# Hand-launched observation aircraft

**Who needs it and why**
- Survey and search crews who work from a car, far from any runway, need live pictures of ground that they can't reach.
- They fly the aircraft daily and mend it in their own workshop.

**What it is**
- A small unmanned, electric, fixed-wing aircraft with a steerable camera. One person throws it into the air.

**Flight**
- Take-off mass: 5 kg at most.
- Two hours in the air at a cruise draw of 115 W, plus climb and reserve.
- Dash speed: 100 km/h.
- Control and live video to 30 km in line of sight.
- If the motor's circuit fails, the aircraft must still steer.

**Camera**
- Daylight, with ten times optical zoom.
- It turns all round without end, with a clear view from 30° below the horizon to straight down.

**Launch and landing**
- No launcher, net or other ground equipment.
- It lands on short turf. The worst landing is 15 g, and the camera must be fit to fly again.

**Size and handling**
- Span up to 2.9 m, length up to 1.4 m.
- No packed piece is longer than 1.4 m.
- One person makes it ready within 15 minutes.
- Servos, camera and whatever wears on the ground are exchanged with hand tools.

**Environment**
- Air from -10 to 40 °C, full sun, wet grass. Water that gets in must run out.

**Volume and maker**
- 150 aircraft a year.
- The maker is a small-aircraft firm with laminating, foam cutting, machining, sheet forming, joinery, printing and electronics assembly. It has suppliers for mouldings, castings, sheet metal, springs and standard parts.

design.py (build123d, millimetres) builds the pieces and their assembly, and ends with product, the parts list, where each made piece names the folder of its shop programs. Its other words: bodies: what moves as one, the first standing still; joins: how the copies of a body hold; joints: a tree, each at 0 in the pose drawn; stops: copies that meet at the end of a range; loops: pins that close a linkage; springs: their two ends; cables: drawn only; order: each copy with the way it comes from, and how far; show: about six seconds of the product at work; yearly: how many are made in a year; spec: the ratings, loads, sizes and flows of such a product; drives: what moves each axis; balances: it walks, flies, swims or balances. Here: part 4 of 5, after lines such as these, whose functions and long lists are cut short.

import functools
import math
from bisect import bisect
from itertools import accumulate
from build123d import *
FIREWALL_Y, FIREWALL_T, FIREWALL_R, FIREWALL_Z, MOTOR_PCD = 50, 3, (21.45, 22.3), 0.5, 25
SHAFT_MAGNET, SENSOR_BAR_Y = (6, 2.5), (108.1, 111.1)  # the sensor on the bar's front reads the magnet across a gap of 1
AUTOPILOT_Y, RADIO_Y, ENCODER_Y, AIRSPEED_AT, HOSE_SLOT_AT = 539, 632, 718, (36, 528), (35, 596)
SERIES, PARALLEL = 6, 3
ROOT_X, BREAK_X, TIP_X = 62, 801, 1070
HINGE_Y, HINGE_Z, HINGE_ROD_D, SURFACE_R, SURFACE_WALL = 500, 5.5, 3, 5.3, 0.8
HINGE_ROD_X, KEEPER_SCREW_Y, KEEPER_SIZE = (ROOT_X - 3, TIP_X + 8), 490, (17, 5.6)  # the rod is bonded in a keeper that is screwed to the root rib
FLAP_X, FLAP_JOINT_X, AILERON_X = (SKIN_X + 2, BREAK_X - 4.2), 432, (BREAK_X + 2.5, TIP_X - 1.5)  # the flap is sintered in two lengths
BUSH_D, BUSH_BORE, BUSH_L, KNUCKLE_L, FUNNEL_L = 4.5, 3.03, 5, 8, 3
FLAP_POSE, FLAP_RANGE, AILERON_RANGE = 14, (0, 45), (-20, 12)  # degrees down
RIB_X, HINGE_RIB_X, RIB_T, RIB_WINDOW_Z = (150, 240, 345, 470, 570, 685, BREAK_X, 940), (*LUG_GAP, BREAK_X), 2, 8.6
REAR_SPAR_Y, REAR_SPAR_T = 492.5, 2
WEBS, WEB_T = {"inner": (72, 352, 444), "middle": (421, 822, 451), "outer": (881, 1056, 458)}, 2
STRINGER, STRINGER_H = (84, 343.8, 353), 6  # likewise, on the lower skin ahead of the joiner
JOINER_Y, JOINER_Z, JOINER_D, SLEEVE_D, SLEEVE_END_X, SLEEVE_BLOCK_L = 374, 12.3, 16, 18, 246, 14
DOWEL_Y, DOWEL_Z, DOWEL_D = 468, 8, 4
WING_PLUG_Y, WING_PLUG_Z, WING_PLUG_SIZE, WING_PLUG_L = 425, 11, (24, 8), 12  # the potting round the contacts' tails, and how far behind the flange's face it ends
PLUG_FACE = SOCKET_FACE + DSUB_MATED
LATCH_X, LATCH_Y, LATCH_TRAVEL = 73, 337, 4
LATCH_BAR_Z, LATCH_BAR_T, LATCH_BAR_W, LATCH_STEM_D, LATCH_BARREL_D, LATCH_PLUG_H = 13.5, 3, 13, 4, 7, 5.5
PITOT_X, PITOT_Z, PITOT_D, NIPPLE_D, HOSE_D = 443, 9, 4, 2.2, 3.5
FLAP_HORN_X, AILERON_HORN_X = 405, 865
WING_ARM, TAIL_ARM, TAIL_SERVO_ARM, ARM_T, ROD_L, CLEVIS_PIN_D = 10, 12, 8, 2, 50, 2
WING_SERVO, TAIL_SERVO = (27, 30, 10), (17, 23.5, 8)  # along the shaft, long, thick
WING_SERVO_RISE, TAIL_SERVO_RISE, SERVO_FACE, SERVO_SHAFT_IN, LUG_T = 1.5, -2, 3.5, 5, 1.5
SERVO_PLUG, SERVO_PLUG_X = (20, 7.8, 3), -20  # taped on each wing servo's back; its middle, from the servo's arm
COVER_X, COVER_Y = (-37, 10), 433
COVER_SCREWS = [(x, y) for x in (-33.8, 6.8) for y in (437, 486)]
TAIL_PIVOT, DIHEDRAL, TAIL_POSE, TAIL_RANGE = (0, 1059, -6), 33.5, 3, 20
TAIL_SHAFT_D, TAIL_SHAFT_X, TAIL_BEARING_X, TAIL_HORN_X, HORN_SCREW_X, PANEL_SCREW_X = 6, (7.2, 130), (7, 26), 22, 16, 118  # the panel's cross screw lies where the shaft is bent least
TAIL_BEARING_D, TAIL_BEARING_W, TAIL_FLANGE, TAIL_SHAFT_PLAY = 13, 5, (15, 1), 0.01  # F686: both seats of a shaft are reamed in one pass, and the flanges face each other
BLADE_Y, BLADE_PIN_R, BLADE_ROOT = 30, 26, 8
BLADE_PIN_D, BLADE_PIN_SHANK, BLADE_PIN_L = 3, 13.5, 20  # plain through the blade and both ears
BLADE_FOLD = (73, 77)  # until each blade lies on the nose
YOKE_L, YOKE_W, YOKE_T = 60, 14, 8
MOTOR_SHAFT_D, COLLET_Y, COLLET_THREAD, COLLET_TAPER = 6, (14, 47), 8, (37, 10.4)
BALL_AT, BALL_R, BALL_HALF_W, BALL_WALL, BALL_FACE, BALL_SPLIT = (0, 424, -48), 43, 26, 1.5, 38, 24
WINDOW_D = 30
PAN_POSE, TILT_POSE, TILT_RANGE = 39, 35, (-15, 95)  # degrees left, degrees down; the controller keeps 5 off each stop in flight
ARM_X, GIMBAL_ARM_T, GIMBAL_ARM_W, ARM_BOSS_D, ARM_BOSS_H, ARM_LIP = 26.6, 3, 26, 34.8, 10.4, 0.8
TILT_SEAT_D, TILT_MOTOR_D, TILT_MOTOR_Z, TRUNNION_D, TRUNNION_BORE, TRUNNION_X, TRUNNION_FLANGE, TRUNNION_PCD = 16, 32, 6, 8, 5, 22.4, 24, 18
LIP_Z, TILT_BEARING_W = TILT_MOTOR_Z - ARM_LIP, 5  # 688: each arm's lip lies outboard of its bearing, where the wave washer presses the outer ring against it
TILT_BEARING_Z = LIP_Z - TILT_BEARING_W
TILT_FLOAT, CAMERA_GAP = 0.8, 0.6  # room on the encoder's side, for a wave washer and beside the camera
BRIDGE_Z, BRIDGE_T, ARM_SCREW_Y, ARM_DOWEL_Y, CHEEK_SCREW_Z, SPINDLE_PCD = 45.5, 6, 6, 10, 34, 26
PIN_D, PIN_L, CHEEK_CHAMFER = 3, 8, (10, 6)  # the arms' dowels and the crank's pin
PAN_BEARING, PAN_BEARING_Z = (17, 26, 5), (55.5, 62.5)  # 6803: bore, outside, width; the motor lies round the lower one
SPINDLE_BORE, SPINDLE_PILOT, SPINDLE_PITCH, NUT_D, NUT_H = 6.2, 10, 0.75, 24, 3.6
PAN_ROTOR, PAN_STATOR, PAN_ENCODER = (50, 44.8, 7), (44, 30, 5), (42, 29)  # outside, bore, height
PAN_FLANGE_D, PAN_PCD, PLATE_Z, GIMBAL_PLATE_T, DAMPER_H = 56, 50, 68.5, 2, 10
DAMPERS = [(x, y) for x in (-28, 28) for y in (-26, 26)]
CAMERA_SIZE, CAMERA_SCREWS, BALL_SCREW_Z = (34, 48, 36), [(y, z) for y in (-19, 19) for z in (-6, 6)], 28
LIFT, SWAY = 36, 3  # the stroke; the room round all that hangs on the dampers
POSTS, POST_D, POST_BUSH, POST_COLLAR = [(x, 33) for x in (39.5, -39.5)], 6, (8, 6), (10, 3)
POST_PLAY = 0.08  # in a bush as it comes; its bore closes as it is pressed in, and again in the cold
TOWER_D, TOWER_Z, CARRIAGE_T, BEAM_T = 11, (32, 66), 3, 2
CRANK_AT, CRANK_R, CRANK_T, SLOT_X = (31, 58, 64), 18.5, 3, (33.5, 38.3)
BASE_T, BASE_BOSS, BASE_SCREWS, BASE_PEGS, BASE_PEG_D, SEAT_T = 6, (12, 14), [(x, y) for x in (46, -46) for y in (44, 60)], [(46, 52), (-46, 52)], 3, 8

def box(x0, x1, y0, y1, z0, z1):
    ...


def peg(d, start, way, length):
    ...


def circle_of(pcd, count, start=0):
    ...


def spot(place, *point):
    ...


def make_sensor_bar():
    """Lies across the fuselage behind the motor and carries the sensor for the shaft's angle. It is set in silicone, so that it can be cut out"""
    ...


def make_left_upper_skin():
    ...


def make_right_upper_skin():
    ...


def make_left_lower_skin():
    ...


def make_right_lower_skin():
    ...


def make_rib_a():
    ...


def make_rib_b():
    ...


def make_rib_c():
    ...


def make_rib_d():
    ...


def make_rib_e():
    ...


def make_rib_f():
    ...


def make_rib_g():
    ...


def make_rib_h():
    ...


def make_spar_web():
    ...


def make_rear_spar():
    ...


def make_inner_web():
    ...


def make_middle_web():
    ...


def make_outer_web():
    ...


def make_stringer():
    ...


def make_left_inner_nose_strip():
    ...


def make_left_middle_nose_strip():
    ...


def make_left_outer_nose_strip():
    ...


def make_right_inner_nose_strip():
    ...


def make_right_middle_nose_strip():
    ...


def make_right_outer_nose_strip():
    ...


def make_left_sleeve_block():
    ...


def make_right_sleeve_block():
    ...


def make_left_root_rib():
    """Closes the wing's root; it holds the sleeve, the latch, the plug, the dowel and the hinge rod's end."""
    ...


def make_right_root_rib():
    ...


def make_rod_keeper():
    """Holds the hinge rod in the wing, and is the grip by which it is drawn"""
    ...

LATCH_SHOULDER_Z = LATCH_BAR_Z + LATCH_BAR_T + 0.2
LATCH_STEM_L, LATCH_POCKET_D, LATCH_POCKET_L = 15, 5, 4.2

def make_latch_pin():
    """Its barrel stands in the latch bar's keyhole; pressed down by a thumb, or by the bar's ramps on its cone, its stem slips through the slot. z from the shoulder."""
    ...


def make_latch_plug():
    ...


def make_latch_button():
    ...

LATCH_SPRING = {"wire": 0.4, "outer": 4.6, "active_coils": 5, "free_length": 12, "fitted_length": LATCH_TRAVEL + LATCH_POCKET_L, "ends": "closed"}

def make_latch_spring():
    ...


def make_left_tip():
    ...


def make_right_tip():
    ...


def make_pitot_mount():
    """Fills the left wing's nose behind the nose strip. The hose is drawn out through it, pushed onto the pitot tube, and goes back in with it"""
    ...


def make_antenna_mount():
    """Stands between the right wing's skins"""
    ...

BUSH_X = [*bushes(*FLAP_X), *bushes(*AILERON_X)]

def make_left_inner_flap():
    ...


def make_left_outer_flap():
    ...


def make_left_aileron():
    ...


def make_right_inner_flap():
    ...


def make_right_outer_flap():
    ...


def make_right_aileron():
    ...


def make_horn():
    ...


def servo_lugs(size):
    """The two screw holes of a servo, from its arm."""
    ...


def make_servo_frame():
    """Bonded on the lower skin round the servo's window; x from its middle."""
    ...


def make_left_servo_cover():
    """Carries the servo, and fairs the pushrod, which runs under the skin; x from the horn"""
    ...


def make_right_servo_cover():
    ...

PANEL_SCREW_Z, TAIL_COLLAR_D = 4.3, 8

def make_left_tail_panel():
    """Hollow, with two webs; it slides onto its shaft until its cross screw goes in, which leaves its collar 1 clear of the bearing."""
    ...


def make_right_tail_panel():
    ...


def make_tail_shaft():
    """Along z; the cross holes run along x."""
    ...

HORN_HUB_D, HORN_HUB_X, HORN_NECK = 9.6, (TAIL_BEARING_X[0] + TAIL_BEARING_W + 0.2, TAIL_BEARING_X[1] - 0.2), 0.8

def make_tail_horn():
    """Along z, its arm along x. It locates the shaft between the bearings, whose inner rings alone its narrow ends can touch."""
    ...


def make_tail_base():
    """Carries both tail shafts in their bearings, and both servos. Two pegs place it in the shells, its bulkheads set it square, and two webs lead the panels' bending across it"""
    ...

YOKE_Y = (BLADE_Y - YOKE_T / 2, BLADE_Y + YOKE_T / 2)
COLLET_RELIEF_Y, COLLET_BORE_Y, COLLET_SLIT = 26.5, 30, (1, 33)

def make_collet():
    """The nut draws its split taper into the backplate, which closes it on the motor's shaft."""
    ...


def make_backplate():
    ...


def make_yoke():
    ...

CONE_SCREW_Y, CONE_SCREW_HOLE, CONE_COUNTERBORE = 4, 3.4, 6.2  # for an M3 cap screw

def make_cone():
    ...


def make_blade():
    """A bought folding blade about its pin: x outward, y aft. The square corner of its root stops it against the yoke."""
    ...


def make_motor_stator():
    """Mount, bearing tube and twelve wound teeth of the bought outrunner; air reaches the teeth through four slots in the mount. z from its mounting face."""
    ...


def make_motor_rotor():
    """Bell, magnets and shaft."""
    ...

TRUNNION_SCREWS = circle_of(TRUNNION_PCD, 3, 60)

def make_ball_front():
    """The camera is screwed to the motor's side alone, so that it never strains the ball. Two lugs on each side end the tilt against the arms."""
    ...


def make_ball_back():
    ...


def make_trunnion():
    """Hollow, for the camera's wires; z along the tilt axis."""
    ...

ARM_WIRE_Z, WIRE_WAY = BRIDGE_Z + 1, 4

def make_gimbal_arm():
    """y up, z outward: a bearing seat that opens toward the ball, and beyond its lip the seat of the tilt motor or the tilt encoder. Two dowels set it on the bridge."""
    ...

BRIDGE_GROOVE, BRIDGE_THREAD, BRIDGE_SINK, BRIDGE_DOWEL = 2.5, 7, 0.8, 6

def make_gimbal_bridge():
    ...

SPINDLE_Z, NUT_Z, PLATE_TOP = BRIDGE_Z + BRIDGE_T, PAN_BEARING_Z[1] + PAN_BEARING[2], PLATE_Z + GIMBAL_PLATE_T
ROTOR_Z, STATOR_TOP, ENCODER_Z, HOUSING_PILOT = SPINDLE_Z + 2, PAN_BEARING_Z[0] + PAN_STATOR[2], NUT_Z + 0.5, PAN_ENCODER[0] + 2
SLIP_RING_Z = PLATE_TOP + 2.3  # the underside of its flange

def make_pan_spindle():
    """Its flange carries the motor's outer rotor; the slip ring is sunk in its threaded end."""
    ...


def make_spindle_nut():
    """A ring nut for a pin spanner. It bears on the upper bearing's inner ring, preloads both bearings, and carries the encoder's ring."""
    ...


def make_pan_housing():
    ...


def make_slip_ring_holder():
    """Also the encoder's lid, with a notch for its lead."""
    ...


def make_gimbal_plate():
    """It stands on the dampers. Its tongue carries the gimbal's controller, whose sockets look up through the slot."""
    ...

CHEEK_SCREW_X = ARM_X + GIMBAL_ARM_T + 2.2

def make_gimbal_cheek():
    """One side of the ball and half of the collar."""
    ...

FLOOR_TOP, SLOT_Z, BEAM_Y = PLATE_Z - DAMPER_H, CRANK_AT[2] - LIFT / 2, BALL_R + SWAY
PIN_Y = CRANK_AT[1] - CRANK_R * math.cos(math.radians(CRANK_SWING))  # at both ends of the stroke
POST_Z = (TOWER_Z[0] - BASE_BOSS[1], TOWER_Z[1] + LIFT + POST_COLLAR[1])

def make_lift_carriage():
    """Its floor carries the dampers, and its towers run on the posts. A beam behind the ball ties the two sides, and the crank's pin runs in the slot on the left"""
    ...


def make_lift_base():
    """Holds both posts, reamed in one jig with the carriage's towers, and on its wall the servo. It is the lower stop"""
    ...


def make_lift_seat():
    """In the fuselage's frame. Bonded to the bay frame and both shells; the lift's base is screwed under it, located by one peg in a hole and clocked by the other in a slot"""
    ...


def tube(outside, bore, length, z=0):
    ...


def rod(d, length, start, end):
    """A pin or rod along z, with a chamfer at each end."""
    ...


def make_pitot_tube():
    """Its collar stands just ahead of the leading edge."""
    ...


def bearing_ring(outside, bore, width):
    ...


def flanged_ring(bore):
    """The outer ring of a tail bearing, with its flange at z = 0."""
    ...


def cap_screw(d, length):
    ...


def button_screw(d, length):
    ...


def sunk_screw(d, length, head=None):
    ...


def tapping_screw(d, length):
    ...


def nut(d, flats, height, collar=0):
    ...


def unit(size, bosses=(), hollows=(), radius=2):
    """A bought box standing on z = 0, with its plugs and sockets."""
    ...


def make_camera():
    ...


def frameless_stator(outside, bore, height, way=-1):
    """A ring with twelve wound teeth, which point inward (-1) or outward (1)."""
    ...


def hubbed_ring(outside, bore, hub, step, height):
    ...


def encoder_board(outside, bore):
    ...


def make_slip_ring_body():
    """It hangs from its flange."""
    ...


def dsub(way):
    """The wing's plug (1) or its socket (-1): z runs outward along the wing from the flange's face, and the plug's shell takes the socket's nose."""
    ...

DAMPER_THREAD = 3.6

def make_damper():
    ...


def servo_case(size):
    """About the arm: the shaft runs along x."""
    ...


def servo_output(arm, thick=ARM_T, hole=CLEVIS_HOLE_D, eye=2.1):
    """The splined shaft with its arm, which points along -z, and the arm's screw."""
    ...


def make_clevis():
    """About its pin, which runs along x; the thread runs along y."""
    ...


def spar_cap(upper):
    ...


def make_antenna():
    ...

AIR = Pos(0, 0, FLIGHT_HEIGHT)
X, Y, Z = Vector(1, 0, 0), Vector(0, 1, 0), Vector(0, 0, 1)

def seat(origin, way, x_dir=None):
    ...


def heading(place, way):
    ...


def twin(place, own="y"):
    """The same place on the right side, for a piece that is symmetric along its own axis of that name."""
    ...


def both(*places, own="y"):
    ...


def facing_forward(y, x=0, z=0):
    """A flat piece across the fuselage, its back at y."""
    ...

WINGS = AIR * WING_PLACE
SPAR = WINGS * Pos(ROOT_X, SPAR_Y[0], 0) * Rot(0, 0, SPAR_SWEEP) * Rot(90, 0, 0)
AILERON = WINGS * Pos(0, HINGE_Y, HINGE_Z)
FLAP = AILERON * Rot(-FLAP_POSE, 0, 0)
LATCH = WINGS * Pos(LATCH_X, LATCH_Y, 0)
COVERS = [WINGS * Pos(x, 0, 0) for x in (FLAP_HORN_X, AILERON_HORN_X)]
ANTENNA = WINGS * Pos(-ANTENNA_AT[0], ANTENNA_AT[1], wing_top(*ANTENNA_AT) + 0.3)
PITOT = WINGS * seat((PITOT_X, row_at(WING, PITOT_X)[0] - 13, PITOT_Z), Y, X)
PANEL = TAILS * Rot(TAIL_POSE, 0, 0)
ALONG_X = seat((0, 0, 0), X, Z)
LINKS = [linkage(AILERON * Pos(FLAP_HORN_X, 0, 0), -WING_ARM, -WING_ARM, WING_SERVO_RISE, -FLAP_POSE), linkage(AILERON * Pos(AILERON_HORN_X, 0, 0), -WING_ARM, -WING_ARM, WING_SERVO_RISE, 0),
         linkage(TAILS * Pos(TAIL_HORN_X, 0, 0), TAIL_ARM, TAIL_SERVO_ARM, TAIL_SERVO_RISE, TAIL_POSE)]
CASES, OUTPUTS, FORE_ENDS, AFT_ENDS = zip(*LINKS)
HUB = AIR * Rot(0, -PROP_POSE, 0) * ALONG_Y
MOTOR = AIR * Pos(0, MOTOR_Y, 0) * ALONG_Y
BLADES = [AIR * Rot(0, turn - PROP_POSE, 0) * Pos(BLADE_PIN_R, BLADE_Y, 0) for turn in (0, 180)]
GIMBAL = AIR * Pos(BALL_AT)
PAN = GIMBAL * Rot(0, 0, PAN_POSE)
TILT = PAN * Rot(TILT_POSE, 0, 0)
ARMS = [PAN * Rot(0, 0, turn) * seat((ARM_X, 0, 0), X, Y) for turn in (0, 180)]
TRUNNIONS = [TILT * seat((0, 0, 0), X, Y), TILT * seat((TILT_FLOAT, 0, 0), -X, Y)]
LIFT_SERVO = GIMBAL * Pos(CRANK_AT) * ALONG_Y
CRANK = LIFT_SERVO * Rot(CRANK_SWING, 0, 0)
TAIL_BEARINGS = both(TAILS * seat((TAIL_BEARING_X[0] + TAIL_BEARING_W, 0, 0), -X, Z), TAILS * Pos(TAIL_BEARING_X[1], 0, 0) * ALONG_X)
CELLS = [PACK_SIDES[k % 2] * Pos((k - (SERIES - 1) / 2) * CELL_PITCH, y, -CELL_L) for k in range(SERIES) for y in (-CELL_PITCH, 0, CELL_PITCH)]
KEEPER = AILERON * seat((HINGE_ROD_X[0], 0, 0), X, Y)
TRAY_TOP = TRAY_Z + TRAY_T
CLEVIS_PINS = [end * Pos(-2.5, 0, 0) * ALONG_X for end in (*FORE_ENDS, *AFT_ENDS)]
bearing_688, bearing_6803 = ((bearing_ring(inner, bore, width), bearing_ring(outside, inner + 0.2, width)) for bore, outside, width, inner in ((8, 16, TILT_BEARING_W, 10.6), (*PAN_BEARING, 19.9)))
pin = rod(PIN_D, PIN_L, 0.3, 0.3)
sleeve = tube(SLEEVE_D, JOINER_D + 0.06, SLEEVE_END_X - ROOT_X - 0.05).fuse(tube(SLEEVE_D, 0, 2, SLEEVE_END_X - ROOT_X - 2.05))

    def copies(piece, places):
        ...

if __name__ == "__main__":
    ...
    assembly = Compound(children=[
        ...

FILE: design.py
        *copies(dsub(1), both(WINGS * Pos(PLUG_FACE, WING_PLUG_Y, WING_PLUG_Z) * ALONG_X)),  # Wing plug
        WINGS * make_left_upper_skin(),  # Left upper skin-1
        WINGS * make_right_upper_skin(),  # Right upper skin-1
        WINGS * make_left_lower_skin(),  # Left lower skin-1
        WINGS * make_right_lower_skin(),  # Right lower skin-1
        WINGS * make_left_root_rib(),  # Left root rib-1
        WINGS * make_right_root_rib(),  # Right root rib-1
        WINGS * make_left_sleeve_block(),  # Left sleeve block-1
        WINGS * make_right_sleeve_block(),  # Right sleeve block-1
        WINGS * make_left_tip(),  # Left tip-1
        WINGS * make_right_tip(),  # Right tip-1
        *copies(make_spar_web(), both(SPAR, own="z")),  # Spar web
        *copies(spar_cap(True), both(SPAR, own="z")),  # Upper spar cap
        *copies(spar_cap(False), both(SPAR, own="z")),  # Lower spar cap
        *copies(make_rear_spar(), both(WINGS * seat((0, REAR_SPAR_Y, 0), -Y, X), own="z")),  # Rear spar
        *copies(make_inner_web(), both(WINGS * seat((0, WEBS["inner"][2], 0), -Y, X), own="z")),  # Inner web
        *copies(make_middle_web(), both(WINGS * seat((0, WEBS["middle"][2], 0), -Y, X), own="z")),  # Middle web
        *copies(make_outer_web(), both(WINGS * seat((0, WEBS["outer"][2], 0), -Y, X), own="z")),  # Outer web
        *copies(make_stringer(), both(WINGS * seat((0, STRINGER[2], 0), -Y, X), own="z")),  # Stringer
        WINGS * make_left_inner_nose_strip(),  # Left inner nose strip-1
        WINGS * make_right_inner_nose_strip(),  # Right inner nose strip-1
        WINGS * make_left_middle_nose_strip(),  # Left middle nose strip-1
        WINGS * make_right_middle_nose_strip(),  # Right middle nose strip-1
        WINGS * make_left_outer_nose_strip(),  # Left outer nose strip-1
        WINGS * make_right_outer_nose_strip(),  # Right outer nose strip-1
        *copies(make_rib_a(), both(WINGS * seat((RIB_X[0], 0, 0), X, Y), own="z")),  # Rib A
        *copies(make_rib_b(), both(WINGS * seat((RIB_X[1], 0, 0), X, Y), own="z")),  # Rib B
        *copies(make_rib_c(), both(WINGS * seat((RIB_X[2], 0, 0), X, Y), own="z")),  # Rib C
        *copies(make_rib_d(), both(WINGS * seat((RIB_X[3], 0, 0), X, Y), own="z")),  # Rib D
        *copies(make_rib_e(), both(WINGS * seat((RIB_X[4], 0, 0), X, Y), own="z")),  # Rib E
        *copies(make_rib_f(), both(WINGS * seat((RIB_X[5], 0, 0), X, Y), own="z")),  # Rib F
        *copies(make_rib_g(), both(WINGS * seat((RIB_X[6], 0, 0), X, Y), own="z")),  # Rib G
        *copies(make_rib_h(), both(WINGS * seat((RIB_X[7], 0, 0), X, Y), own="z")),  # Rib H
        *copies(sleeve, both(WINGS * seat((ROOT_X + 0.05, JOINER_Y, JOINER_Z), X))),  # Wing sleeve
        *copies(rod(DOWEL_D, 14, 0.4, 0.4), both(WINGS * seat((ROOT_X - 6, DOWEL_Y, DOWEL_Z), X))),  # Wing dowel
        *copies(rod(HINGE_ROD_D, HINGE_ROD_X[1] - HINGE_ROD_X[0], 0.2, 1.3), both(KEEPER)),  # Hinge rod
        *copies(make_rod_keeper(), both(KEEPER)),  # Rod keeper
        *copies(tapping_screw(2, 8), both(KEEPER * seat((KEEPER_SCREW_Y - HINGE_Y, 0, 0), -Z))),  # Keeper screw
        *copies(tube(BUSH_D, BUSH_BORE, BUSH_L), both(*(AILERON * seat((x, 0, 0), X) for x in BUSH_X))),  # Hinge bush
        *copies(make_latch_pin(), both(LATCH * Pos(0, 0, LATCH_SHOULDER_Z))),  # Latch pin
        *copies(make_latch_button(), both(LATCH * Pos(0, 0, LATCH_SHOULDER_Z + LATCH_STEM_L - 1.4))),  # Latch button
        *copies(make_latch_spring(), both(LATCH * Pos(0, 0, LATCH_PLUG_H))),  # Latch spring
        *copies(make_latch_plug(), both(LATCH)),  # Latch plug
        WINGS * make_pitot_mount(),  # Pitot mount-1
        PITOT * make_pitot_tube(),  # Pitot tube-1
        AIR * Pos(*AIRSPEED_AT, TRAY_TOP) * unit((18, 20, 6), [peg(NIPPLE_D, (x, 4, 3), Y, 11) for x in (-3, 3)]),  # Airspeed sensor-1
        WINGS * make_antenna_mount(),  # Antenna mount-1
        ANTENNA * tube(6.35, 0, 13, -7),  # Antenna socket-1
        ANTENNA * make_antenna(),  # Antenna-1
        FLAP * make_left_inner_flap(),  # Left inner flap-1
        FLAP * make_right_inner_flap(),  # Right inner flap-1
        FLAP * make_left_outer_flap(),  # Left outer flap-1
        FLAP * make_right_outer_flap(),  # Right outer flap-1
        AILERON * make_left_aileron(),  # Left aileron-1
        AILERON * make_right_aileron(),  # Right aileron-1
        *copies(make_horn(), both(FLAP * seat((FLAP_HORN_X, 0, 0), X, Y), AILERON * seat((AILERON_HORN_X, 0, 0), X, Y), own="z")),  # Horn
        *copies(make_servo_frame(), both(*(p * Pos(sum(COVER_X) / 2, 0, 0) for p in COVERS), own="x")),  # Servo frame
        *copies(make_left_servo_cover(), COVERS),  # Left servo cover
        *copies(make_right_servo_cover(), (twin(p, "x") for p in COVERS)),  # Right servo cover
        *copies(sunk_screw(2, 6, 3.8), both(*(p * seat((x, y, 0.05), -Z) for p in COVERS for x, y in COVER_SCREWS))),  # Cover screw
        *copies(servo_case(WING_SERVO), both(*CASES[:2], own="z")),  # Wing servo case
        *copies(servo_output(WING_ARM), both(*OUTPUTS[:2])),  # Wing servo output
        *copies(unit(SERVO_PLUG, hollows=[box(-0.2, 0.2, -5, 5, 2.5, 4)], radius=0.8), both(*(p * Pos(SERVO_PLUG_X, 0, WING_SERVO[2] / 2) for p in CASES[:2]))),  # Servo plug
        *copies(servo_case(TAIL_SERVO), both(CASES[2], own="z")),  # Tail servo case
        *copies(servo_output(TAIL_SERVO_ARM), both(OUTPUTS[2])),  # Tail servo output
        *copies(tapping_screw(2, 6), both(*(p * Pos(x, y, LUG_T / 2) for p, size in zip(CASES, (WING_SERVO, WING_SERVO, TAIL_SERVO)) for x, y in servo_lugs(size)))),  # Servo screw
        *copies(make_clevis(), both(*FORE_ENDS, *AFT_ENDS, own="x")),  # Clevis
        *copies(rod(CLEVIS_PIN_D, 5, 0.2, 0.2), both(*CLEVIS_PINS)),  # Clevis pin
        *copies(tube(2, 0, 32, -32), both(*(p * seat((0, 9, 0), -Y) for p in FORE_ENDS))),  # Pushrod
        AIR * make_tail_base(),  # Tail base-1
        *copies(bearing_ring(8.2, TAIL_SHAFT_D, TAIL_BEARING_W), TAIL_BEARINGS),  # Tail bearing inner
        *copies(flanged_ring(8.4), TAIL_BEARINGS),  # Tail bearing outer
        *copies(make_tail_shaft(), both(PANEL * ALONG_X)),  # Tail shaft
        *copies(make_tail_horn(), both(PANEL * ALONG_X)),  # Tail horn
        *copies(cap_screw(2, 8), both(PANEL * Pos(HORN_SCREW_X, 0, HORN_HUB_D / 2))),  # Horn screw
        PANEL * make_left_tail_panel(),  # Left tail panel-1
        twin(PANEL, "x") * make_right_tail_panel(),  # Right tail panel-1
        *copies(button_screw(2.5, 10), both(PANEL * Pos(PANEL_SCREW_X, 0, PANEL_SCREW_Z))),  # Panel screw
        MOTOR * make_motor_stator(),  # Motor stator-1
        MOTOR * make_motor_rotor(),  # Motor rotor-1
        MOTOR * Pos(0, 0, 49) * tube(SHAFT_MAGNET[0], 0, SHAFT_MAGNET[1]),  # Shaft magnet-1
        AIR * make_sensor_bar(),  # Sensor bar-1
        facing_forward(SENSOR_BAR_Y[0]) * unit((14, 14, 1.6), [box(-2.5, 2.5, -2.5, 2.5, 1.6, 2.6)], radius=1),  # Shaft sensor-1
        *copies(tube(7, 3.2, 0.5), (MOTOR * seat((x, y, -FIREWALL_T), -Z) for x, y in circle_of(MOTOR_PCD, 4))),  # Motor washer
        *copies(cap_screw(3, 8), (MOTOR * seat((x, y, -FIREWALL_T - 0.5), -Z) for x, y in circle_of(MOTOR_PCD, 4))),  # Motor screw
        HUB * make_collet(),  # Collet-1
        HUB * make_backplate(),  # Backplate-1
        HUB * make_yoke(),  # Yoke-1
        HUB * Pos(0, 0, YOKE_Y[0] - 1.6) * tube(16, 8.4, 1.6),  # Hub washer-1
        HUB * seat((0, 0, YOKE_Y[0] - 1.6), -Z) * nut(8, 13, 6.8, 2.4),  # Hub nut-1
        HUB * make_cone(),  # Spinner cone-1
        HUB * seat((0, 0, CONE_SCREW_Y), -Z) * cap_screw(3, 16),  # Cone screw-1
        *copies(make_blade(), BLADES),  # Blade
        *copies(cap_screw(BLADE_PIN_D, BLADE_PIN_L), (p * Pos(0, 0, YOKE_W / 2) for p in BLADES)),  # Blade screw
        *copies(nut(3, 5.5, 2.4, 1.6), (p * seat((0, 0, -YOKE_W / 2), -Z) for p in BLADES)),  # Blade nut
        AIR * make_lift_seat(),  # Lift seat-1
        *copies(tube(4, 3, 4, -4), (GIMBAL * seat((x, y, TOWER_Z[0] + 0.1), -Z) for x, y in BASE_SCREWS)),  # Seat insert
        GIMBAL * make_lift_base(),  # Lift base-1
        *copies(button_screw(3, 10), (GIMBAL * seat((x, y, TOWER_Z[0] - BASE_T), -Z) for x, y in BASE_SCREWS)),  # Base screw
        *copies(rod(POST_D, POST_Z[1] - POST_Z[0], 0.4, 0.4), (GIMBAL * Pos(x, y, POST_Z[0]) for x, y in POSTS)),  # Lift post
        *copies(tube(POST_COLLAR[0], POST_D + 0.1, POST_COLLAR[1]), (GIMBAL * Pos(x, y, TOWER_Z[1] + LIFT) for x, y in POSTS)),  # Post collar
        LIFT_SERVO * servo_case(WING_SERVO),  # Lift servo case-1
        CRANK * servo_output(CRANK_R, CRANK_T, PIN_D, 3.2),  # Lift servo output-1
        CRANK * Pos(-CRANK_T / 2, 0, -CRANK_R) * ALONG_X * pin,  # Crank pin-1
        *copies(tapping_screw(2, 8), (LIFT_SERVO * Pos(x, y, LUG_T / 2) for x, y in servo_lugs(WING_SERVO))),  # Lift servo screw
        GIMBAL * make_lift_carriage(),  # Lift carriage-1
        *copies(tube(POST_BUSH[0] + 0.05, POST_D + POST_PLAY, POST_BUSH[1]), (GIMBAL * Pos(x, y, z) for z in (TOWER_Z[0] + 0.2, TOWER_Z[1] - POST_BUSH[1] - 0.2) for x, y in POSTS)),  # Lift bush
        *copies(make_damper(), (GIMBAL * Pos(x, y, FLOOR_TOP) for x, y in DAMPERS)),  # Damper
        *copies(button_screw(3, 6), (GIMBAL * seat((x, y, FLOOR_TOP - CARRIAGE_T), -Z) for x, y in DAMPERS)),  # Damper screw
        *copies(button_screw(3, 5), (GIMBAL * Pos(x, y, PLATE_TOP) for x, y in DAMPERS)),  # Plate screw
        GIMBAL * Pos(0, 0, PLATE_Z) * make_gimbal_plate(),  # Gimbal plate-1
        GIMBAL * make_pan_housing(),  # Pan housing-1
        *copies(button_screw(2.5, 5), (GIMBAL * Pos(x, y, PLATE_TOP) for x, y in circle_of(PAN_PCD, 4, 45))),  # Housing screw
        *copies(bearing_6803[0], (GIMBAL * Pos(0, 0, z) for z in PAN_BEARING_Z)),  # Pan bearing inner
        *copies(bearing_6803[1], (GIMBAL * Pos(0, 0, z) for z in PAN_BEARING_Z)),  # Pan bearing outer
        GIMBAL * Pos(0, 0, PAN_BEARING_Z[0]) * frameless_stator(*PAN_STATOR, 1),  # Pan stator-1

        PAN * Pos(0, 0, ROTOR_Z) * tube(*PAN_ROTOR),  # Pan rotor-1
        GIMBAL * Pos(0, 0, ENCODER_Z) * encoder_board(PAN_ENCODER[0] - 0.1, PAN_ENCODER[1]),  # Pan encoder-1
        PAN * Pos(0, 0, ENCODER_Z + 0.5) * tube(PAN_ENCODER[1] - 1, NUT_D + 0.04, 2),  # Pan encoder ring-1
        PAN * make_spindle_nut(),  # Spindle nut-1
        GIMBAL * make_slip_ring_holder(),  # Slip ring holder-1
        GIMBAL * Pos(0, 0, SLIP_RING_Z) * make_slip_ring_body(),  # Slip ring body-1
        PAN * Pos(0, 0, SLIP_RING_Z - 19) * tube(SPINDLE_BORE - 0.1, 0, 17),  # Slip ring rotor-1
        PAN * make_pan_spindle(),  # Pan spindle-1
        PAN * Pos(0, 0, SPINDLE_Z - 2) * tube(SPINDLE_BORE, 4.4, 3).fuse(tube(8, 4.4, 0.8, -0.8)),  # Spindle grommet-1
        PAN * make_gimbal_bridge(),  # Gimbal bridge-1
        *copies(sunk_screw(2.5, 8), (PAN * seat((x, y, BRIDGE_Z + BRIDGE_SINK + 0.05), -Z) for x, y in circle_of(SPINDLE_PCD, 4, 45))),  # Bridge screw
        *copies(make_gimbal_arm(), ARMS),  # Gimbal arm
        *copies(pin, (p * Pos(side * ARM_DOWEL_Y, BRIDGE_Z + BRIDGE_T / 2, GIMBAL_ARM_T - PIN_L) for p in ARMS for side in (1, -1))),  # Arm dowel
        *copies(cap_screw(2.5, 8), (p * Pos(side * ARM_SCREW_Y, BRIDGE_Z + BRIDGE_T / 2, GIMBAL_ARM_T) for p in ARMS for side in (1, -1))),  # Arm screw
        *copies(tube(WIRE_WAY, 3, GIMBAL_ARM_T).fuse(tube(5.5, 3, 0.6, GIMBAL_ARM_T)), (p * Pos(0, ARM_WIRE_Z, 0) for p in ARMS)),  # Grommet
        *copies(bearing_688[0], (p * Pos(0, 0, TILT_BEARING_Z) for p in ARMS)),  # Tilt bearing inner
        *copies(bearing_688[1], (p * Pos(0, 0, TILT_BEARING_Z) for p in ARMS)),  # Tilt bearing outer
        ARMS[0] * Pos(0, 0, TILT_MOTOR_Z) * frameless_stator(TILT_MOTOR_D - 0.1, 18, 4.2),  # Tilt stator-1
        ARMS[0] * Pos(0, 0, LIP_Z) * hubbed_ring(17.2, TRUNNION_D + 0.04, 10.4, ARM_LIP + 0.4, 5),  # Tilt rotor-1
        ARMS[1] * Pos(0, 0, TILT_MOTOR_Z) * encoder_board(TILT_MOTOR_D - 0.1, 18),  # Tilt encoder-1
        ARMS[1] * Pos(0, 0, TILT_MOTOR_Z + 0.2) * tube(17.2, TRUNNION_D + 0.04, 1.6),  # Tilt encoder ring-1
        ARMS[1] * Pos(0, 0, TILT_BEARING_Z - TILT_FLOAT) * tube(10.4, TRUNNION_D + 0.2, TILT_FLOAT),  # Wave washer-1
        *copies(make_gimbal_cheek(), (PAN, PAN * Rot(0, 0, 180))),  # Gimbal cheek
        *copies(cap_screw(2.5, 5), (p * Pos(side * ARM_SCREW_Y, CHEEK_SCREW_Z, CHEEK_SCREW_X - ARM_X) for p in ARMS for side in (1, -1))),  # Cheek screw
        TILT * make_ball_front(),  # Ball front-1
        TILT * make_ball_back(),  # Ball back-1
        *copies(tapping_screw(2, 8), (TILT * seat((0, BALL_SPLIT + 2, side * BALL_SCREW_Z), Y) for side in (1, -1))),  # Ball screw
        *copies(make_trunnion(), TRUNNIONS),  # Trunnion
        *copies(tapping_screw(2, 6), (p * Pos(x, y, TRUNNION_X + 2) for p in TRUNNIONS for x, y in TRUNNION_SCREWS)),  # Trunnion screw
        TILT * make_camera(),  # Camera-1
        *copies(sunk_screw(2, 12), (TILT * seat((BALL_HALF_W - 0.05, y, z), X) for y, z in CAMERA_SCREWS)),  # Camera screw
        TILT * Pos(0, 4, CAMERA_SIZE[2] / 2) * unit((16, 16, 1.6), [box(-2, 2, -2, 2, 1.6, 2.6)], radius=1),  # Inertial sensor-1
        TILT * seat((0, 1.2 - BALL_FACE, 0), -Y) * tube(WINDOW_D + 3, 0, 1),  # Window-1
    ])


# ---------------------------------------------------------------- the product

GREY, BLACK, DARK, SILVER = "#b9bac4 paint", "#17171a plastic", "#4c4c59 paint", "aluminium"
SIDES = ("Left", "Right")


def made(material, finish, *names, **more):
    return {name: {"folder": name.lower().replace(" ", "_"), "material": material, "finish": finish, **more} for name in names}


def bought(what, finish, grams, material=None, **more):
    return {"bought": what, "finish": finish, "grams": grams, **({"material": material} if material else {}), **more}


def thread(d, pitch, start, end, male=False):
    return {"male": male, "d": d, "pitch": pitch, "from": start, "to": end}


def pair(name):
    return [f"{side} {name}" for side in SIDES]


def some(name, *numbers):
    return [f"{name}-{k}" for k in numbers]


def every(name, count):
    return some(name, *range(1, count + 1))


def forming_screw(length):
    return bought(f"countersunk thread-forming screw 2 x {length}", "steel", 0.2, "steel", threads=[thread(2, -0.9, (0, 0, -0.9), (0, 0, -length), True)])


MOTOR_NAME, WING_SERVO_NAME, TAIL_SERVO_NAME = "brushless outrunner motor 42 x 49, 300 rpm/V, 22 V 800 W", "digital wing servo 10 mm, 7.4 V 0.75 Nm", "digital servo 8 mm, 7.4 V 0.5 Nm"
PAN_MOTOR_NAME, TILT_MOTOR_NAME, SLIP_RING_NAME = "frameless outer-rotor gimbal motor 50 x 7, 12 V 5 W", "frameless gimbal motor 32 x 4, 12 V 3 W", "capsule slip ring 12.5 mm, 18 ways"
LIFT_SERVO_NAME, TAIL_BEARING_NAME = "digital wing servo 10 mm with 160 degrees of travel and a metal arm, 7.4 V 0.75 Nm", "flanged ball bearing F686, 6 x 13 x 5"
RIBS = [f"Rib {letter}" for letter in "ABCDEFGH"]
FRAMES = ["Nose frame", "Wing frame", "Bay frame", "Radio frame", "Boom frame"]
STRIPS = ["Nose strip", "Bay strip", "Boom strip", "Tail strip", "Keel strip", "Rear keel strip"]
LENGTHS, WING_WEBS = ("inner", "middle", "outer"), ["Inner web", "Middle web", "Outer web"]
pieces = {
    **made("ABS", GREY, *pair("shell"), "Belly pan", inside=BLACK),
    **made("ABS", GREY, *pair("upper skin"), *pair("lower skin")),
    **made("PA12", GREY, "Top hatch", "Tail hatch", "Tail cap", "Fin shoe", *pair("root plate"), *pair("root rib"), *pair("tip"), *pair("inner flap"), *pair("outer flap"), *pair("aileron"),
           *pair("servo cover"), *pair("tail panel")),
    **made("PA12", "#d9dce2 paint", "Receiver cover"),
    **made("PA12", DARK, "Ball front", "Ball back", "Gimbal cheek", "Latch button"),
    **made("PA12", BLACK, *pair("rail"), *pair("sleeve block"), "Hatch frame", "Tail hatch frame", "Avionics tray", "Cell holder", "Pack case", "Pack lid", "Pitot mount", "Antenna mount",
           "Servo frame", "Rod keeper", "Tail base", "Slip ring holder", "Nose liner", "Skid liner", "Lift seat", "Lift base", "Lift carriage", "Shoe seat", "Sensor bar", *STRIPS, *(name for length in LENGTHS for name in pair(f"{length} nose strip"))),
    **made("plywood", "birch", *FRAMES, "Battery tray", "Battery hanger", "Spar web", "Rear spar", *WING_WEBS, "Stringer", *RIBS),
    **made("phenolic laminate", "#b7b98f plastic", "Horn", "Firewall"),
    **made("foam", BLACK, "Damping pad", "Battery bumper"),
    **made("copper", "copper", "Series link", "End link"),
    **made("PC", "#1f4f9c plastic", "Pack insulator"),
    **made("FR4", "green", "Power board"),
    **made("aluminium 7075-T6", SILVER, "Latch bar", "Gimbal plate", "Yoke", "Tail horn", "Tail shaft"),
    **made("aluminium 7075-T6", SILVER, "Collet", threads=[thread(8, 1.25, (0, 0, COLLET_Y[0]), (0, 0, COLLET_RELIEF_Y), True), thread(3, 0.5, (0, 0, COLLET_Y[0]), (0, 0, COLLET_Y[0] + 10))]),
    **made("aluminium 6061-T6", SILVER, "Backplate", "Spinner cone", "Trunnion"),
    **made("aluminium 6061-T6", SILVER, "Pan spindle", threads=[thread(PAN_BEARING[0], SPINDLE_PITCH, (0, 0, NUT_Z + NUT_H), (0, 0, NUT_Z - 1), True)]),
    **made("aluminium 6061-T6", SILVER, "Spindle nut", threads=[thread(PAN_BEARING[0], SPINDLE_PITCH, (0, 0, NUT_Z), (0, 0, NUT_Z + NUT_H))]),
    **made("aluminium 6061-T6", "black anodised aluminium", "Pan housing", "Gimbal arm", "Gimbal bridge", "Latch plug"),
    **made("stainless steel 303", "stainless steel", "Latch pin"),
    **made("stainless steel 304", "stainless steel", "Latch spring", "Trim disc"),
    # Screws in metal threads are set with removable thread locker.
    **{name: {"bought": what} for name, what in {
        "Pan insert": "INSERT M3x4", "Hatch insert": "INSERT M3x4", "Pan screw": "ISO7380 M3x6", "Hatch screw": "ISO10642 M3x8", "Tray screw": "TAPPING 2.2x6.5", "Box screw": "TAPPING 2.2x6.5",
        "Board screw": "ISO4762 M3x14", "Board nut": "ISO10511 M3", "Wing dowel": "ISO2338 4x14", "Servo screw": "TAPPING 2x6", "Clevis pin": "ISO2338 2x5", "Pushrod": "ROD M2x32",
        "Trim insert": "INSERT M4x6", "Trim stud": "ROD M4x30", "Trim nut": "ISO10511 M4", "Horn screw": "ISO4762 M2x8", "Panel screw": "ISO7380 M2.5x10", "Motor washer": "ISO7089 M3",
        "Motor screw": "ISO4762 M3x8", "Hub washer": "ISO7089 M8", "Hub nut": "ISO7040 M8", "Cone screw": "ISO4762 M3x16", "Keeper screw": "TAPPING 2x8", "Blade nut": "ISO10511 M3",
        "Damper screw": "ISO7380 M3x6", "Plate screw": "ISO7380 M3x5", "Housing screw": "ISO7380 M2.5x5", "Pan bearing inner": "BEARING 6803", "Pan bearing outer": "BEARING 6803",
        "Shoe insert": "INSERT M3x4", "Shoe screw": "ISO7380 M3x10", "Seat insert": "INSERT M3x4", "Base screw": "ISO7380 M3x10", "Lift servo screw": "TAPPING 2x8", "Arm dowel": "ISO2338 3x8",
        "Bridge screw": "ISO10642 M2.5x8", "Arm screw": "ISO4762 M2.5x8", "Tilt bearing inner": "BEARING 688", "Tilt bearing outer": "BEARING 688", "Cheek screw": "ISO4762 M2.5x5",
        "Ball screw": "TAPPING 2x8", "Trunnion screw": "TAPPING 2x6", "Camera screw": "ISO10642 M2x12"}.items()},
    "Arming button": bought("sealed push button M7, 24 V 0.5 A", BLACK, 3, threads=[thread(7, 0.75, (0, 0, -2), (0, 0, 3), True)]),
    "Button nut": bought("panel nut M7 x 0.75", "nickel", 0.6, "brass", threads=[thread(7, 0.75, (0, 0, 0), (0, 0, 1.8))]),
    "Hatch edge screw": forming_screw(8),
    "Tail hatch screw": forming_screw(8),
    "Cover screw": forming_screw(6),
    "Blade screw": bought("propeller blade bolt M3 x 20, class 12.9, with a ground plain shank of 13.5", "blackened steel", 1.4, "steel",
                          threads=[thread(BLADE_PIN_D, 0.5, (0, 0, -BLADE_PIN_SHANK), (0, 0, -BLADE_PIN_L), True)]),
    "Hinge bush": bought("nylon plain bush 3 x 4.5 x 5", "#4a4a52 plastic", 0.06, "PA6"),
    "Hatch gasket": bought("self-adhesive closed-cell foam tape 3 x 2", "black rubber", 0.8, "foam"),
    "Tail hatch gasket": bought("self-adhesive closed-cell foam tape 3 x 2", "black rubber", 0.4, "foam"),
    "Grommet": bought("silicone grommet for a 4 mm hole", "black rubber", 0.1, "silicone"),
    "Spindle grommet": bought("silicone grommet for a 6.2 mm hole", "black rubber", 0.1, "silicone"),
    "Board spacer": bought("nylon spacer 3.2 x 6 x 4", "white plastic", 0.1, "PA6"),
    "Satellite receiver": bought("satellite receiver with compass and patch antenna, 5 V 0.6 W", BLACK, 28),
    "Autopilot": bought("flight controller board in its case, with servo rail, inertial unit and barometer, 5 V 2.5 W", BLACK, 48),
    "Data radio": bought("data and video radio, 12 V 8 W", "black anodised aluminium", 115, "aluminium"),
    "Video encoder": bought("video encoder, 12 V 3 W", "black anodised aluminium", 45, "aluminium"),
    "Motor controller": bought("brushless motor controller with brake and stop at a set shaft angle, for six cells, 25.2 V 60 A", "#b3261e plastic", 58),
    "Shaft magnet": bought("disc magnet 6 x 2.5, magnetised across", "nickel", 0.5, "steel"),
    "Shaft sensor": bought("absolute magnetic angle sensor board 14 x 14, 5 V", "#1d5c34 plastic", 1),
    "Servo plug": bought("three-way servo plug and socket, 3 A", BLACK, 2, "PA6"),
    "Height sensor": bought("laser height sensor, 5 V 0.4 W", BLACK, 10),
    "Airspeed sensor": bought("differential pressure sensor, 5 V 0.05 W", "#1d5c34 plastic", 4),
    "Gimbal controller": bought("two-axis gimbal controller with motor drivers, 12 V 1 W", "#1d5c34 plastic", 10),
    "Battery socket": bought("XT60 angled board socket, 60 A", "#e0b010 plastic", 5, "PA6"),
    "Battery plug": bought("XT60 cable plug, 60 A", "#e0b010 plastic", 4, "PA6"),
    "Key socket": bought("T-plug angled board socket, 60 A", "#b3261e plastic", 4, "PA6"),
    "Power key": bought("T-plug shorting key with grip, 60 A", "#b3261e plastic", 7, "PA6"),
    "Cell ring": bought("self-adhesive fish-paper insulating ring, 20.5 x 11.5", "#3c6b4a plastic", 0.06, "card"),
    "Cell": bought("lithium-ion cell 21700, 3.6 V 5 Ah", "#3f8f6b plastic", 69, "steel"),
    "Battery protection": bought("6S battery protection board with balancing, thermistor, charge cut-off and a 100 A fuse link", "#1d5c34 plastic", 22),
    "Battery strap": bought("hook-and-loop strap 20 mm", "black fabric", 6, "fabric"),
    "Centre sleeve": bought("carbon tube 18 x 16", BLACK, 10, "carbon fibre"),
    "Wing sleeve": bought("carbon tube 18 x 16, one end closed", BLACK, 15, "carbon fibre"),
    "Joiner": bought("carbon tube 16 x 14", BLACK, 36, "carbon fibre"),
    "Upper spar cap": bought("carbon strip 10 x 1", BLACK, 15.5, "carbon fibre"),
    "Lower spar cap": bought("carbon strip 10 x 1", BLACK, 15.5, "carbon fibre"),
    "Hinge rod": bought("ground carbon rod 3 mm, one end pointed", BLACK, 11, "carbon fibre"),
    "Wing socket": bought("combination D-sub socket 11W1, ten 5 A contacts and one of size 8 (air on the left, coaxial on the right), potted with side entry", "steel", 9),
    "Wing plug": bought("combination D-sub plug 11W1, ten 5 A contacts and one of size 8 (air on the left, coaxial on the right), potted", "steel", 9),
    "Pitot tube": bought("pitot tube 4 mm with a collar and a 2.2 mm nipple", "#4a4a52 plastic", 2, "aluminium"),
    "Static port": bought("flush static port 10 mm with an angled 2.2 mm nipple", "#a4a5b0 paint", 1, "aluminium"),
    "Antenna socket": bought("SMA bulkhead socket, 50 ohm", "brass", 3, "brass", threads=[thread(6.35, 0.706, (0, 0, 0), (0, 0, 6), True)]),
    "Antenna": bought("whip antenna with SMA plug", "#2e2d38 plastic", 9, threads=[thread(6.35, 0.706, (0, 0, 0), (0, 0, 6.5))]),
    "Wing servo case": bought(WING_SERVO_NAME, "#7a1f24 plastic", 21, "aluminium"),
    "Wing servo output": bought(WING_SERVO_NAME, BLACK, 2, "steel"),
    "Tail servo case": bought(TAIL_SERVO_NAME, "#7a1f24 plastic", 8, "aluminium"),
    "Tail servo output": bought(TAIL_SERVO_NAME, BLACK, 1, "steel"),
    "Lift servo case": bought(LIFT_SERVO_NAME, "#7a1f24 plastic", 21, "aluminium"),
    "Lift servo output": bought(LIFT_SERVO_NAME, BLACK, 3, "steel", threads=[thread(PIN_D, 0.5, (CRANK_T / 2, 0, -CRANK_R), (-CRANK_T / 2, 0, -CRANK_R))]),
    "Crank pin": bought("headless screw with plain shank ISO 2342 M3x8", "steel", 0.4, "steel", threads=[thread(PIN_D, 0.5, (0, 0, 0), (0, 0, 3.6), True)]),
    "Lift post": bought("ground carbon rod 6 mm", BLACK, 3.8, "carbon fibre"),
    "Lift bush": bought("dry-running polymer plain bush 6 x 8 x 6", "#4a4a52 plastic", 0.2, "PA6"),
    "Post collar": bought("nylon spacer 6.1 x 10 x 3", "white plastic", 0.2, "PA6"),
    "Tail bearing inner": bought(TAIL_BEARING_NAME, "steel", 1, "steel"),
    "Tail bearing outer": bought(TAIL_BEARING_NAME, "steel", 2, "steel"),
    "Wave washer": bought("wave spring washer 8.2 x 10.4 x 0.1, free height 1.5", "steel", 0.05, "spring steel"),  # drawn as it sits, pressed to 0.8
    "Clevis": bought("clevis M2", "steel", 0.7, "steel", threads=[thread(2, 0.4, (0, 14, 0), (0, 8, 0))]),
    "Motor stator": bought(MOTOR_NAME, "copper", 140, "steel", threads=[thread(3, 0.5, (x, y, 0), (x, y, 7)) for x, y in circle_of(MOTOR_PCD, 4)]),
    "Motor rotor": bought(MOTOR_NAME, "blackened steel", 95, "steel"),
    "Blade": bought("carbon folding propeller blade 18 x 13, 8 mm root", "#33323e plastic", 17, "carbon fibre"),
    "Damper": bought("vibration mount 10 x 10, M3 both ends", "black rubber", 2,
                     threads=[thread(3, 0.5, (0, 0, 0), (0, 0, DAMPER_THREAD)), thread(3, 0.5, (0, 0, DAMPER_H), (0, 0, DAMPER_H - DAMPER_THREAD))]),
    "Pan stator": bought(PAN_MOTOR_NAME, "copper", 25, "steel"),
    "Pan rotor": bought(PAN_MOTOR_NAME, "steel", 20, "steel"),
    "Tilt stator": bought(TILT_MOTOR_NAME, "copper", 13, "steel"),
    "Tilt rotor": bought(TILT_MOTOR_NAME, "steel", 5, "steel"),
    "Pan encoder": bought("absolute magnetic ring encoder board 42 mm, 5 V", "#1d5c34 plastic", 3),
    "Pan encoder ring": bought("encoder magnet ring 28 x 24", "blackened steel", 2, "steel"),
    "Tilt encoder": bought("absolute magnetic ring encoder board 32 mm, 5 V", "#1d5c34 plastic", 2),
    "Tilt encoder ring": bought("encoder magnet ring 17 x 8", "blackened steel", 2, "steel"),
    "Slip ring body": bought(SLIP_RING_NAME, BLACK, 5),
    "Slip ring rotor": bought(SLIP_RING_NAME, "brass", 2),
    "Camera": bought("daylight camera block with 10x optical zoom, 12 V 3 W", "#0c0c10 plastic", 85,
                     threads=[thread(2, 0.4, (CAMERA_SIZE[0] / 2, y, z), (CAMERA_SIZE[0] / 2 - 4, y, z)) for y, z in CAMERA_SCREWS]),
    "Inertial sensor": bought("inertial sensor board, 5 V 0.05 W", "#1d5c34 plastic", 1),
    "Window": bought("coated optical window 33 x 1", "clear", 1, "acrylic"),
}

# The six control surfaces: joint, the number of its servo and linkage, its side
SURFACES = [(f"{side.lower()} {name}", k + 2 * row + 1, side) for row, name in enumerate(("flap", "aileron", "tail")) for k, side in enumerate(SIDES)]


def bushes_in(k, x0, x1):
    """The hinge bushes of wing k between two stations."""
    return [f"Hinge bush-{2 * n + k}" for n, x in enumerate(BUSH_X) if x0 < x < x1]


def servo(n):
    return [f"Wing servo {part}-{n}" if n < 5 else f"Tail servo {part}-{n - 4}" for part in ("case", "output")]


bodies = {
    "airframe": [],
    "propeller": ["Motor rotor-1", "Shaft magnet-1", "Collet-1", "Backplate-1", "Yoke-1", "Hub washer-1", "Hub nut-1", "Spinner cone-1", "Cone screw-1", *every("Blade screw", 2), *every("Blade nut", 2)],
    "upper blade": ["Blade-1"],
    "lower blade": ["Blade-2"],
    "gimbal carriage": ["Lift carriage-1", *every("Lift bush", 4), *every("Damper", 4), *every("Damper screw", 4), *every("Plate screw", 4), "Gimbal plate-1", "Gimbal controller-1", "Pan housing-1",
                        *every("Housing screw", 4), *every("Pan bearing outer", 2), "Pan stator-1", "Pan encoder-1", "Slip ring holder-1", "Slip ring body-1"],
    "lift crank": ["Lift servo output-1", "Crank pin-1"],
    "gimbal fork": ["Pan spindle-1", *every("Pan bearing inner", 2), "Pan rotor-1", "Pan encoder ring-1", "Spindle nut-1", "Slip ring rotor-1", "Spindle grommet-1", "Gimbal bridge-1", *every("Bridge screw", 4),
                    *every("Gimbal arm", 2), *every("Arm dowel", 4), *every("Arm screw", 4), *every("Grommet", 2), *every("Tilt bearing outer", 2), "Tilt stator-1", "Tilt encoder-1", *every("Gimbal cheek", 2), *every("Cheek screw", 4)],
    "camera ball": ["Ball front-1", "Ball back-1", *every("Ball screw", 2), *every("Trunnion", 2), *every("Trunnion screw", 6), "Camera-1", *every("Camera screw", 4), "Inertial sensor-1", "Window-1",
                    *every("Tilt bearing inner", 2), "Wave washer-1", "Tilt rotor-1", "Tilt encoder ring-1"]}
joins, joints, loops, drives, stops, springs = [], [], [], [], [], []


def join(how, first, *others):
    joins.extend([first, other, how] for other in others)


def hinge(name, on, moves, place, axis, span=None, **more):
    joints.append({"name": name, "type": "hinge", "on": on, "moves": moves, "at": place.position, "axis": axis, **({"range": span} if span else {}), **more})


hinge("propeller", "airframe", "propeller", HUB * Pos(0, 0, BLADE_Y), -Y)
joints.append({"name": "lift", "type": "slide", "on": "airframe", "moves": "gimbal carriage", "at": spot(GIMBAL, *POSTS[0], sum(TOWER_Z) / 2), "axis": Z, "range": [0, LIFT]})
hinge("lift servo", "airframe", "lift crank", LIFT_SERVO, -X)
loops.append({"between": ["gimbal carriage", "lift crank"], "type": "slot", "at": spot(GIMBAL, sum(SLOT_X) / 2, PIN_Y, SLOT_Z), "axis": X, "along": Y})
stops += [{"joint": "lift", "at": at, "between": ["Lift carriage-1", other]} for at, other in ((0, "Lift base-1"), (LIFT, "Post collar-1"))]
hinge("pan", "gimbal carriage", "gimbal fork", GIMBAL, Z)
hinge("tilt", "gimbal fork", "camera ball", GIMBAL, heading(PAN, X), [a - TILT_POSE for a in TILT_RANGE])
drives += [{"joint": "propeller", "by": ["Motor stator-1", "Motor rotor-1"], "rated": 0.7, "peak": 1.1, "speed": 38900, "brake": False},
           {"joint": "lift", "by": ["Lift servo case-1", "Lift servo output-1"], "rated": 21, "peak": 40, "speed": 40, "brake": False},  # at mid-stroke, where the crank gives least
           {"joint": "pan", "by": ["Pan stator-1", "Pan rotor-1"], "rated": 0.06, "peak": 0.1, "speed": 120, "brake": False},
           {"joint": "tilt", "by": ["Tilt stator-1", "Tilt rotor-1"], "rated": 0.03, "peak": 0.05, "speed": 120, "brake": False}]
stops += [{"joint": "tilt", "at": a - TILT_POSE, "between": ["Ball front-1", "Gimbal arm-1"]} for a in TILT_RANGE]
for k, (name, place) in enumerate(zip(("upper blade", "lower blade"), BLADES)):
    hinge(f"{name} fold", "propeller", name, place, heading(place, Z), [0, BLADE_FOLD[k]], holds_by="load")
    stops += [{"joint": f"{name} fold", "at": at, "between": [f"Blade-{k + 1}", other]} for at, other in ((0, "Yoke-1"), (BLADE_FOLD[k], ("Left shell-1", "Belly pan-1")[k]))]
for name, n, side in SURFACES:
    row, k = (n - 1) // 2, (n - 1) % 2 + 1
    shaft, _, fore, aft = (place if k == 1 else twin(place, "x") for place in LINKS[row])
    axis = heading(shaft, -X)
    bodies[name] = [[f"{side} inner flap-1", f"{side} outer flap-1", f"Horn-{n}", *bushes_in(k, *FLAP_X)], [f"{side} aileron-1", f"Horn-{n}", *bushes_in(k, *AILERON_X)],
                    [f"{side} tail panel-1", f"Tail shaft-{k}", f"Tail horn-{k}", f"Horn screw-{k}", f"Panel screw-{k}", *some("Tail bearing inner", k, k + 2)]][row]
    bodies[f"{name} arm"] = servo(n)[1:]
    bodies[f"{name} pushrod"] = [f"Pushrod-{n}", *some("Clevis", n, n + 6), *some("Clevis pin", n, n + 6)]
    span = [[a - FLAP_POSE for a in FLAP_RANGE], list(AILERON_RANGE), [TAIL_POSE - TAIL_RANGE, TAIL_POSE + TAIL_RANGE]][row]
    hinge(name, "airframe", name, shaft * Pos(0, ROD_L, -(WING_SERVO_RISE, WING_SERVO_RISE, TAIL_SERVO_RISE)[row]), axis, span)
    hinge(f"{name} servo", "airframe", f"{name} arm", shaft, axis)
    hinge(f"{name} clevis", f"{name} arm", f"{name} pushrod", fore, axis)
    loops.append({"between": [f"{name} pushrod", name], "at": aft.position, "axis": axis})
    drives.append({"joint": name, "by": servo(n), "rated": (0.4, 0.4, 0.35)[row], "peak": (0.75, 0.75, 0.7)[row], "speed": (500, 500, 300)[row], "brake": False})
    join("press", f"Clevis-{n}", f"Clevis pin-{n}")
    join("glue", f"Pushrod-{n}", *some("Clevis", n, n + 6))  # thread locker keeps the length as set
    join("press", f"Clevis-{n + 6}", f"Clevis pin-{n + 6}")

for k, side in enumerate(SIDES, 1):
    latch, name = both(LATCH)[k - 1], f"{side.lower()} latch"
    bodies[name] = [f"Latch pin-{k}", f"Latch button-{k}"]
    joints.append({"name": name, "type": "slide", "on": "airframe", "moves": name, "at": spot(latch, 0, 0, LATCH_SHOULDER_Z), "axis": heading(latch, -Z), "range": [0, LATCH_TRAVEL]})
    stops += [{"joint": name, "at": 0, "between": [f"Latch pin-{k}", f"{side} root rib-1"]}, {"joint": name, "at": LATCH_TRAVEL, "between": [f"Latch pin-{k}", f"Latch plug-{k}"]}]
    springs.append({"copy": f"Latch spring-{k}", "from": ["airframe", spot(latch, 0, 0, LATCH_PLUG_H)], "to": [name, spot(latch, 0, 0, LATCH_PLUG_H + LATCH_SPRING["fitted_length"])]})
    ribs, backing = [f"{rib_name}-{k}" for rib_name in RIBS], [*(f"{web}-{k}" for web in WING_WEBS), *(f"{side} {length} nose strip-1" for length in LENGTHS)]
    join("glue", f"{side} shell-1", "Firewall-1", *(f"{name}-1" for name in FRAMES), "Lift seat-1", f"{side} rail-1", f"{side} root plate-1", "Tail base-1", "Tail cap-1", "Shoe seat-1", "Sensor bar-1",
         "Nose liner-1", "Hatch frame-1", "Tail hatch frame-1", *(f"{name}-1" for name in STRIPS))
    join("glue", f"{side} rail-1", "Nose frame-1", "Wing frame-1")
    join("glue", f"{side} root plate-1", "Centre sleeve-1", "Latch bar-1", f"Wing socket-{k}")
    join("glue", f"{side} lower skin-1", f"{side} root rib-1", f"{side} tip-1", f"Lower spar cap-{k}", f"Rear spar-{k}", f"Stringer-{k}", *ribs, *backing, *some("Servo frame", k, k + 2))
    join("glue", f"{side} upper skin-1", f"{side} root rib-1", f"{side} tip-1", f"Upper spar cap-{k}", f"Rear spar-{k}", *ribs, *backing)
    join("glue", f"Spar web-{k}", f"Lower spar cap-{k}", f"Upper spar cap-{k}", f"{side} root rib-1", f"{side} sleeve block-1", *ribs)
    join("glue", f"Wing sleeve-{k}", f"{side} root rib-1", f"{side} sleeve block-1", *ribs[:2])
    join("glue", f"{side} sleeve block-1", f"Lower spar cap-{k}", f"Upper spar cap-{k}", ribs[1])
    join("glue", f"{side} upper skin-1", f"{side} lower skin-1")
    join("glue", f"{side} root rib-1", f"Wing dowel-{k}", f"Wing plug-{k}", f"Latch plug-{k}")
    join("glue", f"Latch pin-{k}", f"Latch button-{k}")
    join("glue", f"{side} inner flap-1", f"{side} outer flap-1", f"Horn-{k}", *bushes_in(k, FLAP_X[0], FLAP_JOINT_X))  # horns and bushes set on the rod, which lines them up
    join("glue", f"{side} outer flap-1", *bushes_in(k, FLAP_JOINT_X, FLAP_X[1]))
    join("glue", f"Rod keeper-{k}", f"Hinge rod-{k}")
    join("glue", f"{side} aileron-1", f"Horn-{k + 2}", *bushes_in(k, *AILERON_X))
    join("press", f"{side} rail-1", *some("Pan insert", k, k + 2))  # knurled, and set with heat
    join("press", f"Tail shaft-{k}", *some("Tail bearing inner", k, k + 2))  # a push fit: with the horn's screw out, the shaft is drawn by hand
    join("glue", f"Cell holder-{k}", *every("Cell", SERIES * PARALLEL), "Battery protection-1", "Pack case-1", "Pack lid-1")
    join("glue", f"Damping pad-{k}", "Avionics tray-1", "Autopilot-1")
    join("press", f"Gimbal arm-{k}", f"Tilt bearing outer-{k}", f"Grommet-{k}")
    join("press", f"Trunnion-{k}", f"Tilt bearing inner-{k}")  # a push fit; the motor's side locates the ball, and on the other the wave washer preloads both bearings
for k in range(SERIES - 1):
    join("weld", f"Series link-{k + 1}", *some("Cell", *range(k * PARALLEL + 1, (k + 2) * PARALLEL + 1)))  # laser spots
    join("glue", f"Series link-{k + 1}", f"Pack insulator-{k % 2 + 1}")
for cell, ring in zip(every("Cell", len(CELLS)), every("Cell ring", len(CELLS))):
    join("glue", cell, ring)
join("glue", "Pack case-1", "Pack lid-1")
join("weld", "End link-1", *every("Cell", PARALLEL))
join("weld", "End link-2", *every("Cell", SERIES * PARALLEL)[-PARALLEL:])
for strap in every("Battery strap", 2):
    join("tie", strap, "Battery tray-1", "Pack case-1")  # pulled tight and closed by hook and loop
join("glue", "Left shell-1", "Right shell-1")
join("glue", "Left shell-1", "Static port-1")
join("glue", "Battery hanger-1", "Battery tray-1", "Nose strip-1")
join("glue", "Nose liner-1", "Firewall-1", "Nose strip-1")
for strip, *held in (("Nose strip", "Nose frame", "Wing frame"), ("Bay strip", "Wing frame"), ("Hatch frame", "Bay frame", "Radio frame", "Hatch gasket"), ("Keel strip", "Bay frame", "Radio frame", "Boom frame"),
                     ("Boom strip", "Radio frame", "Boom frame"), ("Rear keel strip", "Boom frame"), ("Tail hatch frame", "Tail base", "Tail hatch gasket"), ("Tail strip", "Tail base")):
    join("glue", f"{strip}-1", *(f"{name}-1" for name in held))
join("glue", "Nose frame-1", "Battery tray-1", "Motor controller-1", "Battery bumper-1")  # controllers, sensors and pads stick on foam tape, and peel off
join("glue", "Wing frame-1", "Battery tray-1", "Height sensor-1")
join("glue", "Bay frame-1", "Lift seat-1", "Avionics tray-1")
join("glue", "Belly pan-1", "Skid liner-1")
join("press", "Skid liner-1", "Trim insert-1")  # knurled, and set with heat
join("press", "Lift seat-1", *every("Seat insert", 4))  # likewise
join("press", "Shoe seat-1", *every("Shoe insert", 2))
join("glue", "Trim insert-1", "Trim stud-1")  # thread locker
join("glue", "Lift base-1", *every("Lift post", 2))
join("glue", "Lift post-1", "Post collar-1")
join("glue", "Lift post-2", "Post collar-2")
join("press", "Lift carriage-1", *every("Lift bush", 4))
join("glue", "Lift servo output-1", "Crank pin-1")  # thread locker
join("press", "Gimbal bridge-1", *every("Arm dowel", 4))
join("glue", "Gimbal plate-1", "Gimbal controller-1")
join("glue", "Receiver cover-1", "Top hatch-1", "Satellite receiver-1")
join("press", "Hatch frame-1", *every("Hatch insert", 2))  # knurled, and set with heat
join("solder", "Power board-1", "Battery socket-1", "Key socket-1")
join("press", "Battery socket-1", "Battery plug-1")  # its sprung contacts hold it, and it pulls out by hand
join("press", "Key socket-1", "Power key-1")  # likewise
join("glue", "Pitot mount-1", "Left lower skin-1", "Left upper skin-1", "Pitot tube-1")  # the tube with silicone, so that it can be drawn
join("glue", "Airspeed sensor-1", "Avionics tray-1")
join("glue", "Antenna mount-1", "Right lower skin-1", "Right upper skin-1", "Antenna socket-1")
join("glue", "Tail base-1", *every("Tail bearing outer", 4))
join("clamp", "Collet-1", "Motor rotor-1")
join("glue", "Motor rotor-1", "Shaft magnet-1")
join("glue", "Sensor bar-1", "Shaft sensor-1")
for n in range(1, 5):
    join("glue", f"Wing servo case-{n}", f"Servo plug-{n}")  # tape, which peels off
join("press", "Pan housing-1", *every("Pan bearing outer", 2))
join("press", "Pan spindle-1", "Spindle grommet-1")
join("glue", "Pan housing-1", "Pan stator-1", "Pan encoder-1")
join("glue", "Pan spindle-1", "Pan rotor-1", "Slip ring rotor-1")
join("glue", "Spindle nut-1", "Pan encoder ring-1")
join("press", "Pan spindle-1", *every("Pan bearing inner", 2))  # push fits, shut in by the shoulder and the nut
join("glue", "Pan spindle-1", "Spindle nut-1")  # thread locker keeps the preload as set
join("glue", "Slip ring holder-1", "Pan housing-1", "Slip ring body-1")
join("glue", "Gimbal arm-1", "Tilt stator-1")
join("glue", "Gimbal arm-2", "Tilt encoder-1")
join("glue", "Trunnion-1", "Tilt rotor-1")
join("glue", "Trunnion-2", "Tilt encoder ring-1")
join("glue", "Ball front-1", "Window-1")
join("glue", "Camera-1", "Inertial sensor-1")


def put(names, way=None, travel=30, **more):
    return {"put": [names] if isinstance(names, str) else list(names), **({"from": way, "travel": travel} if way else {}), **more}


def group(name, *steps):
    return {"group": name, "steps": list(steps)}
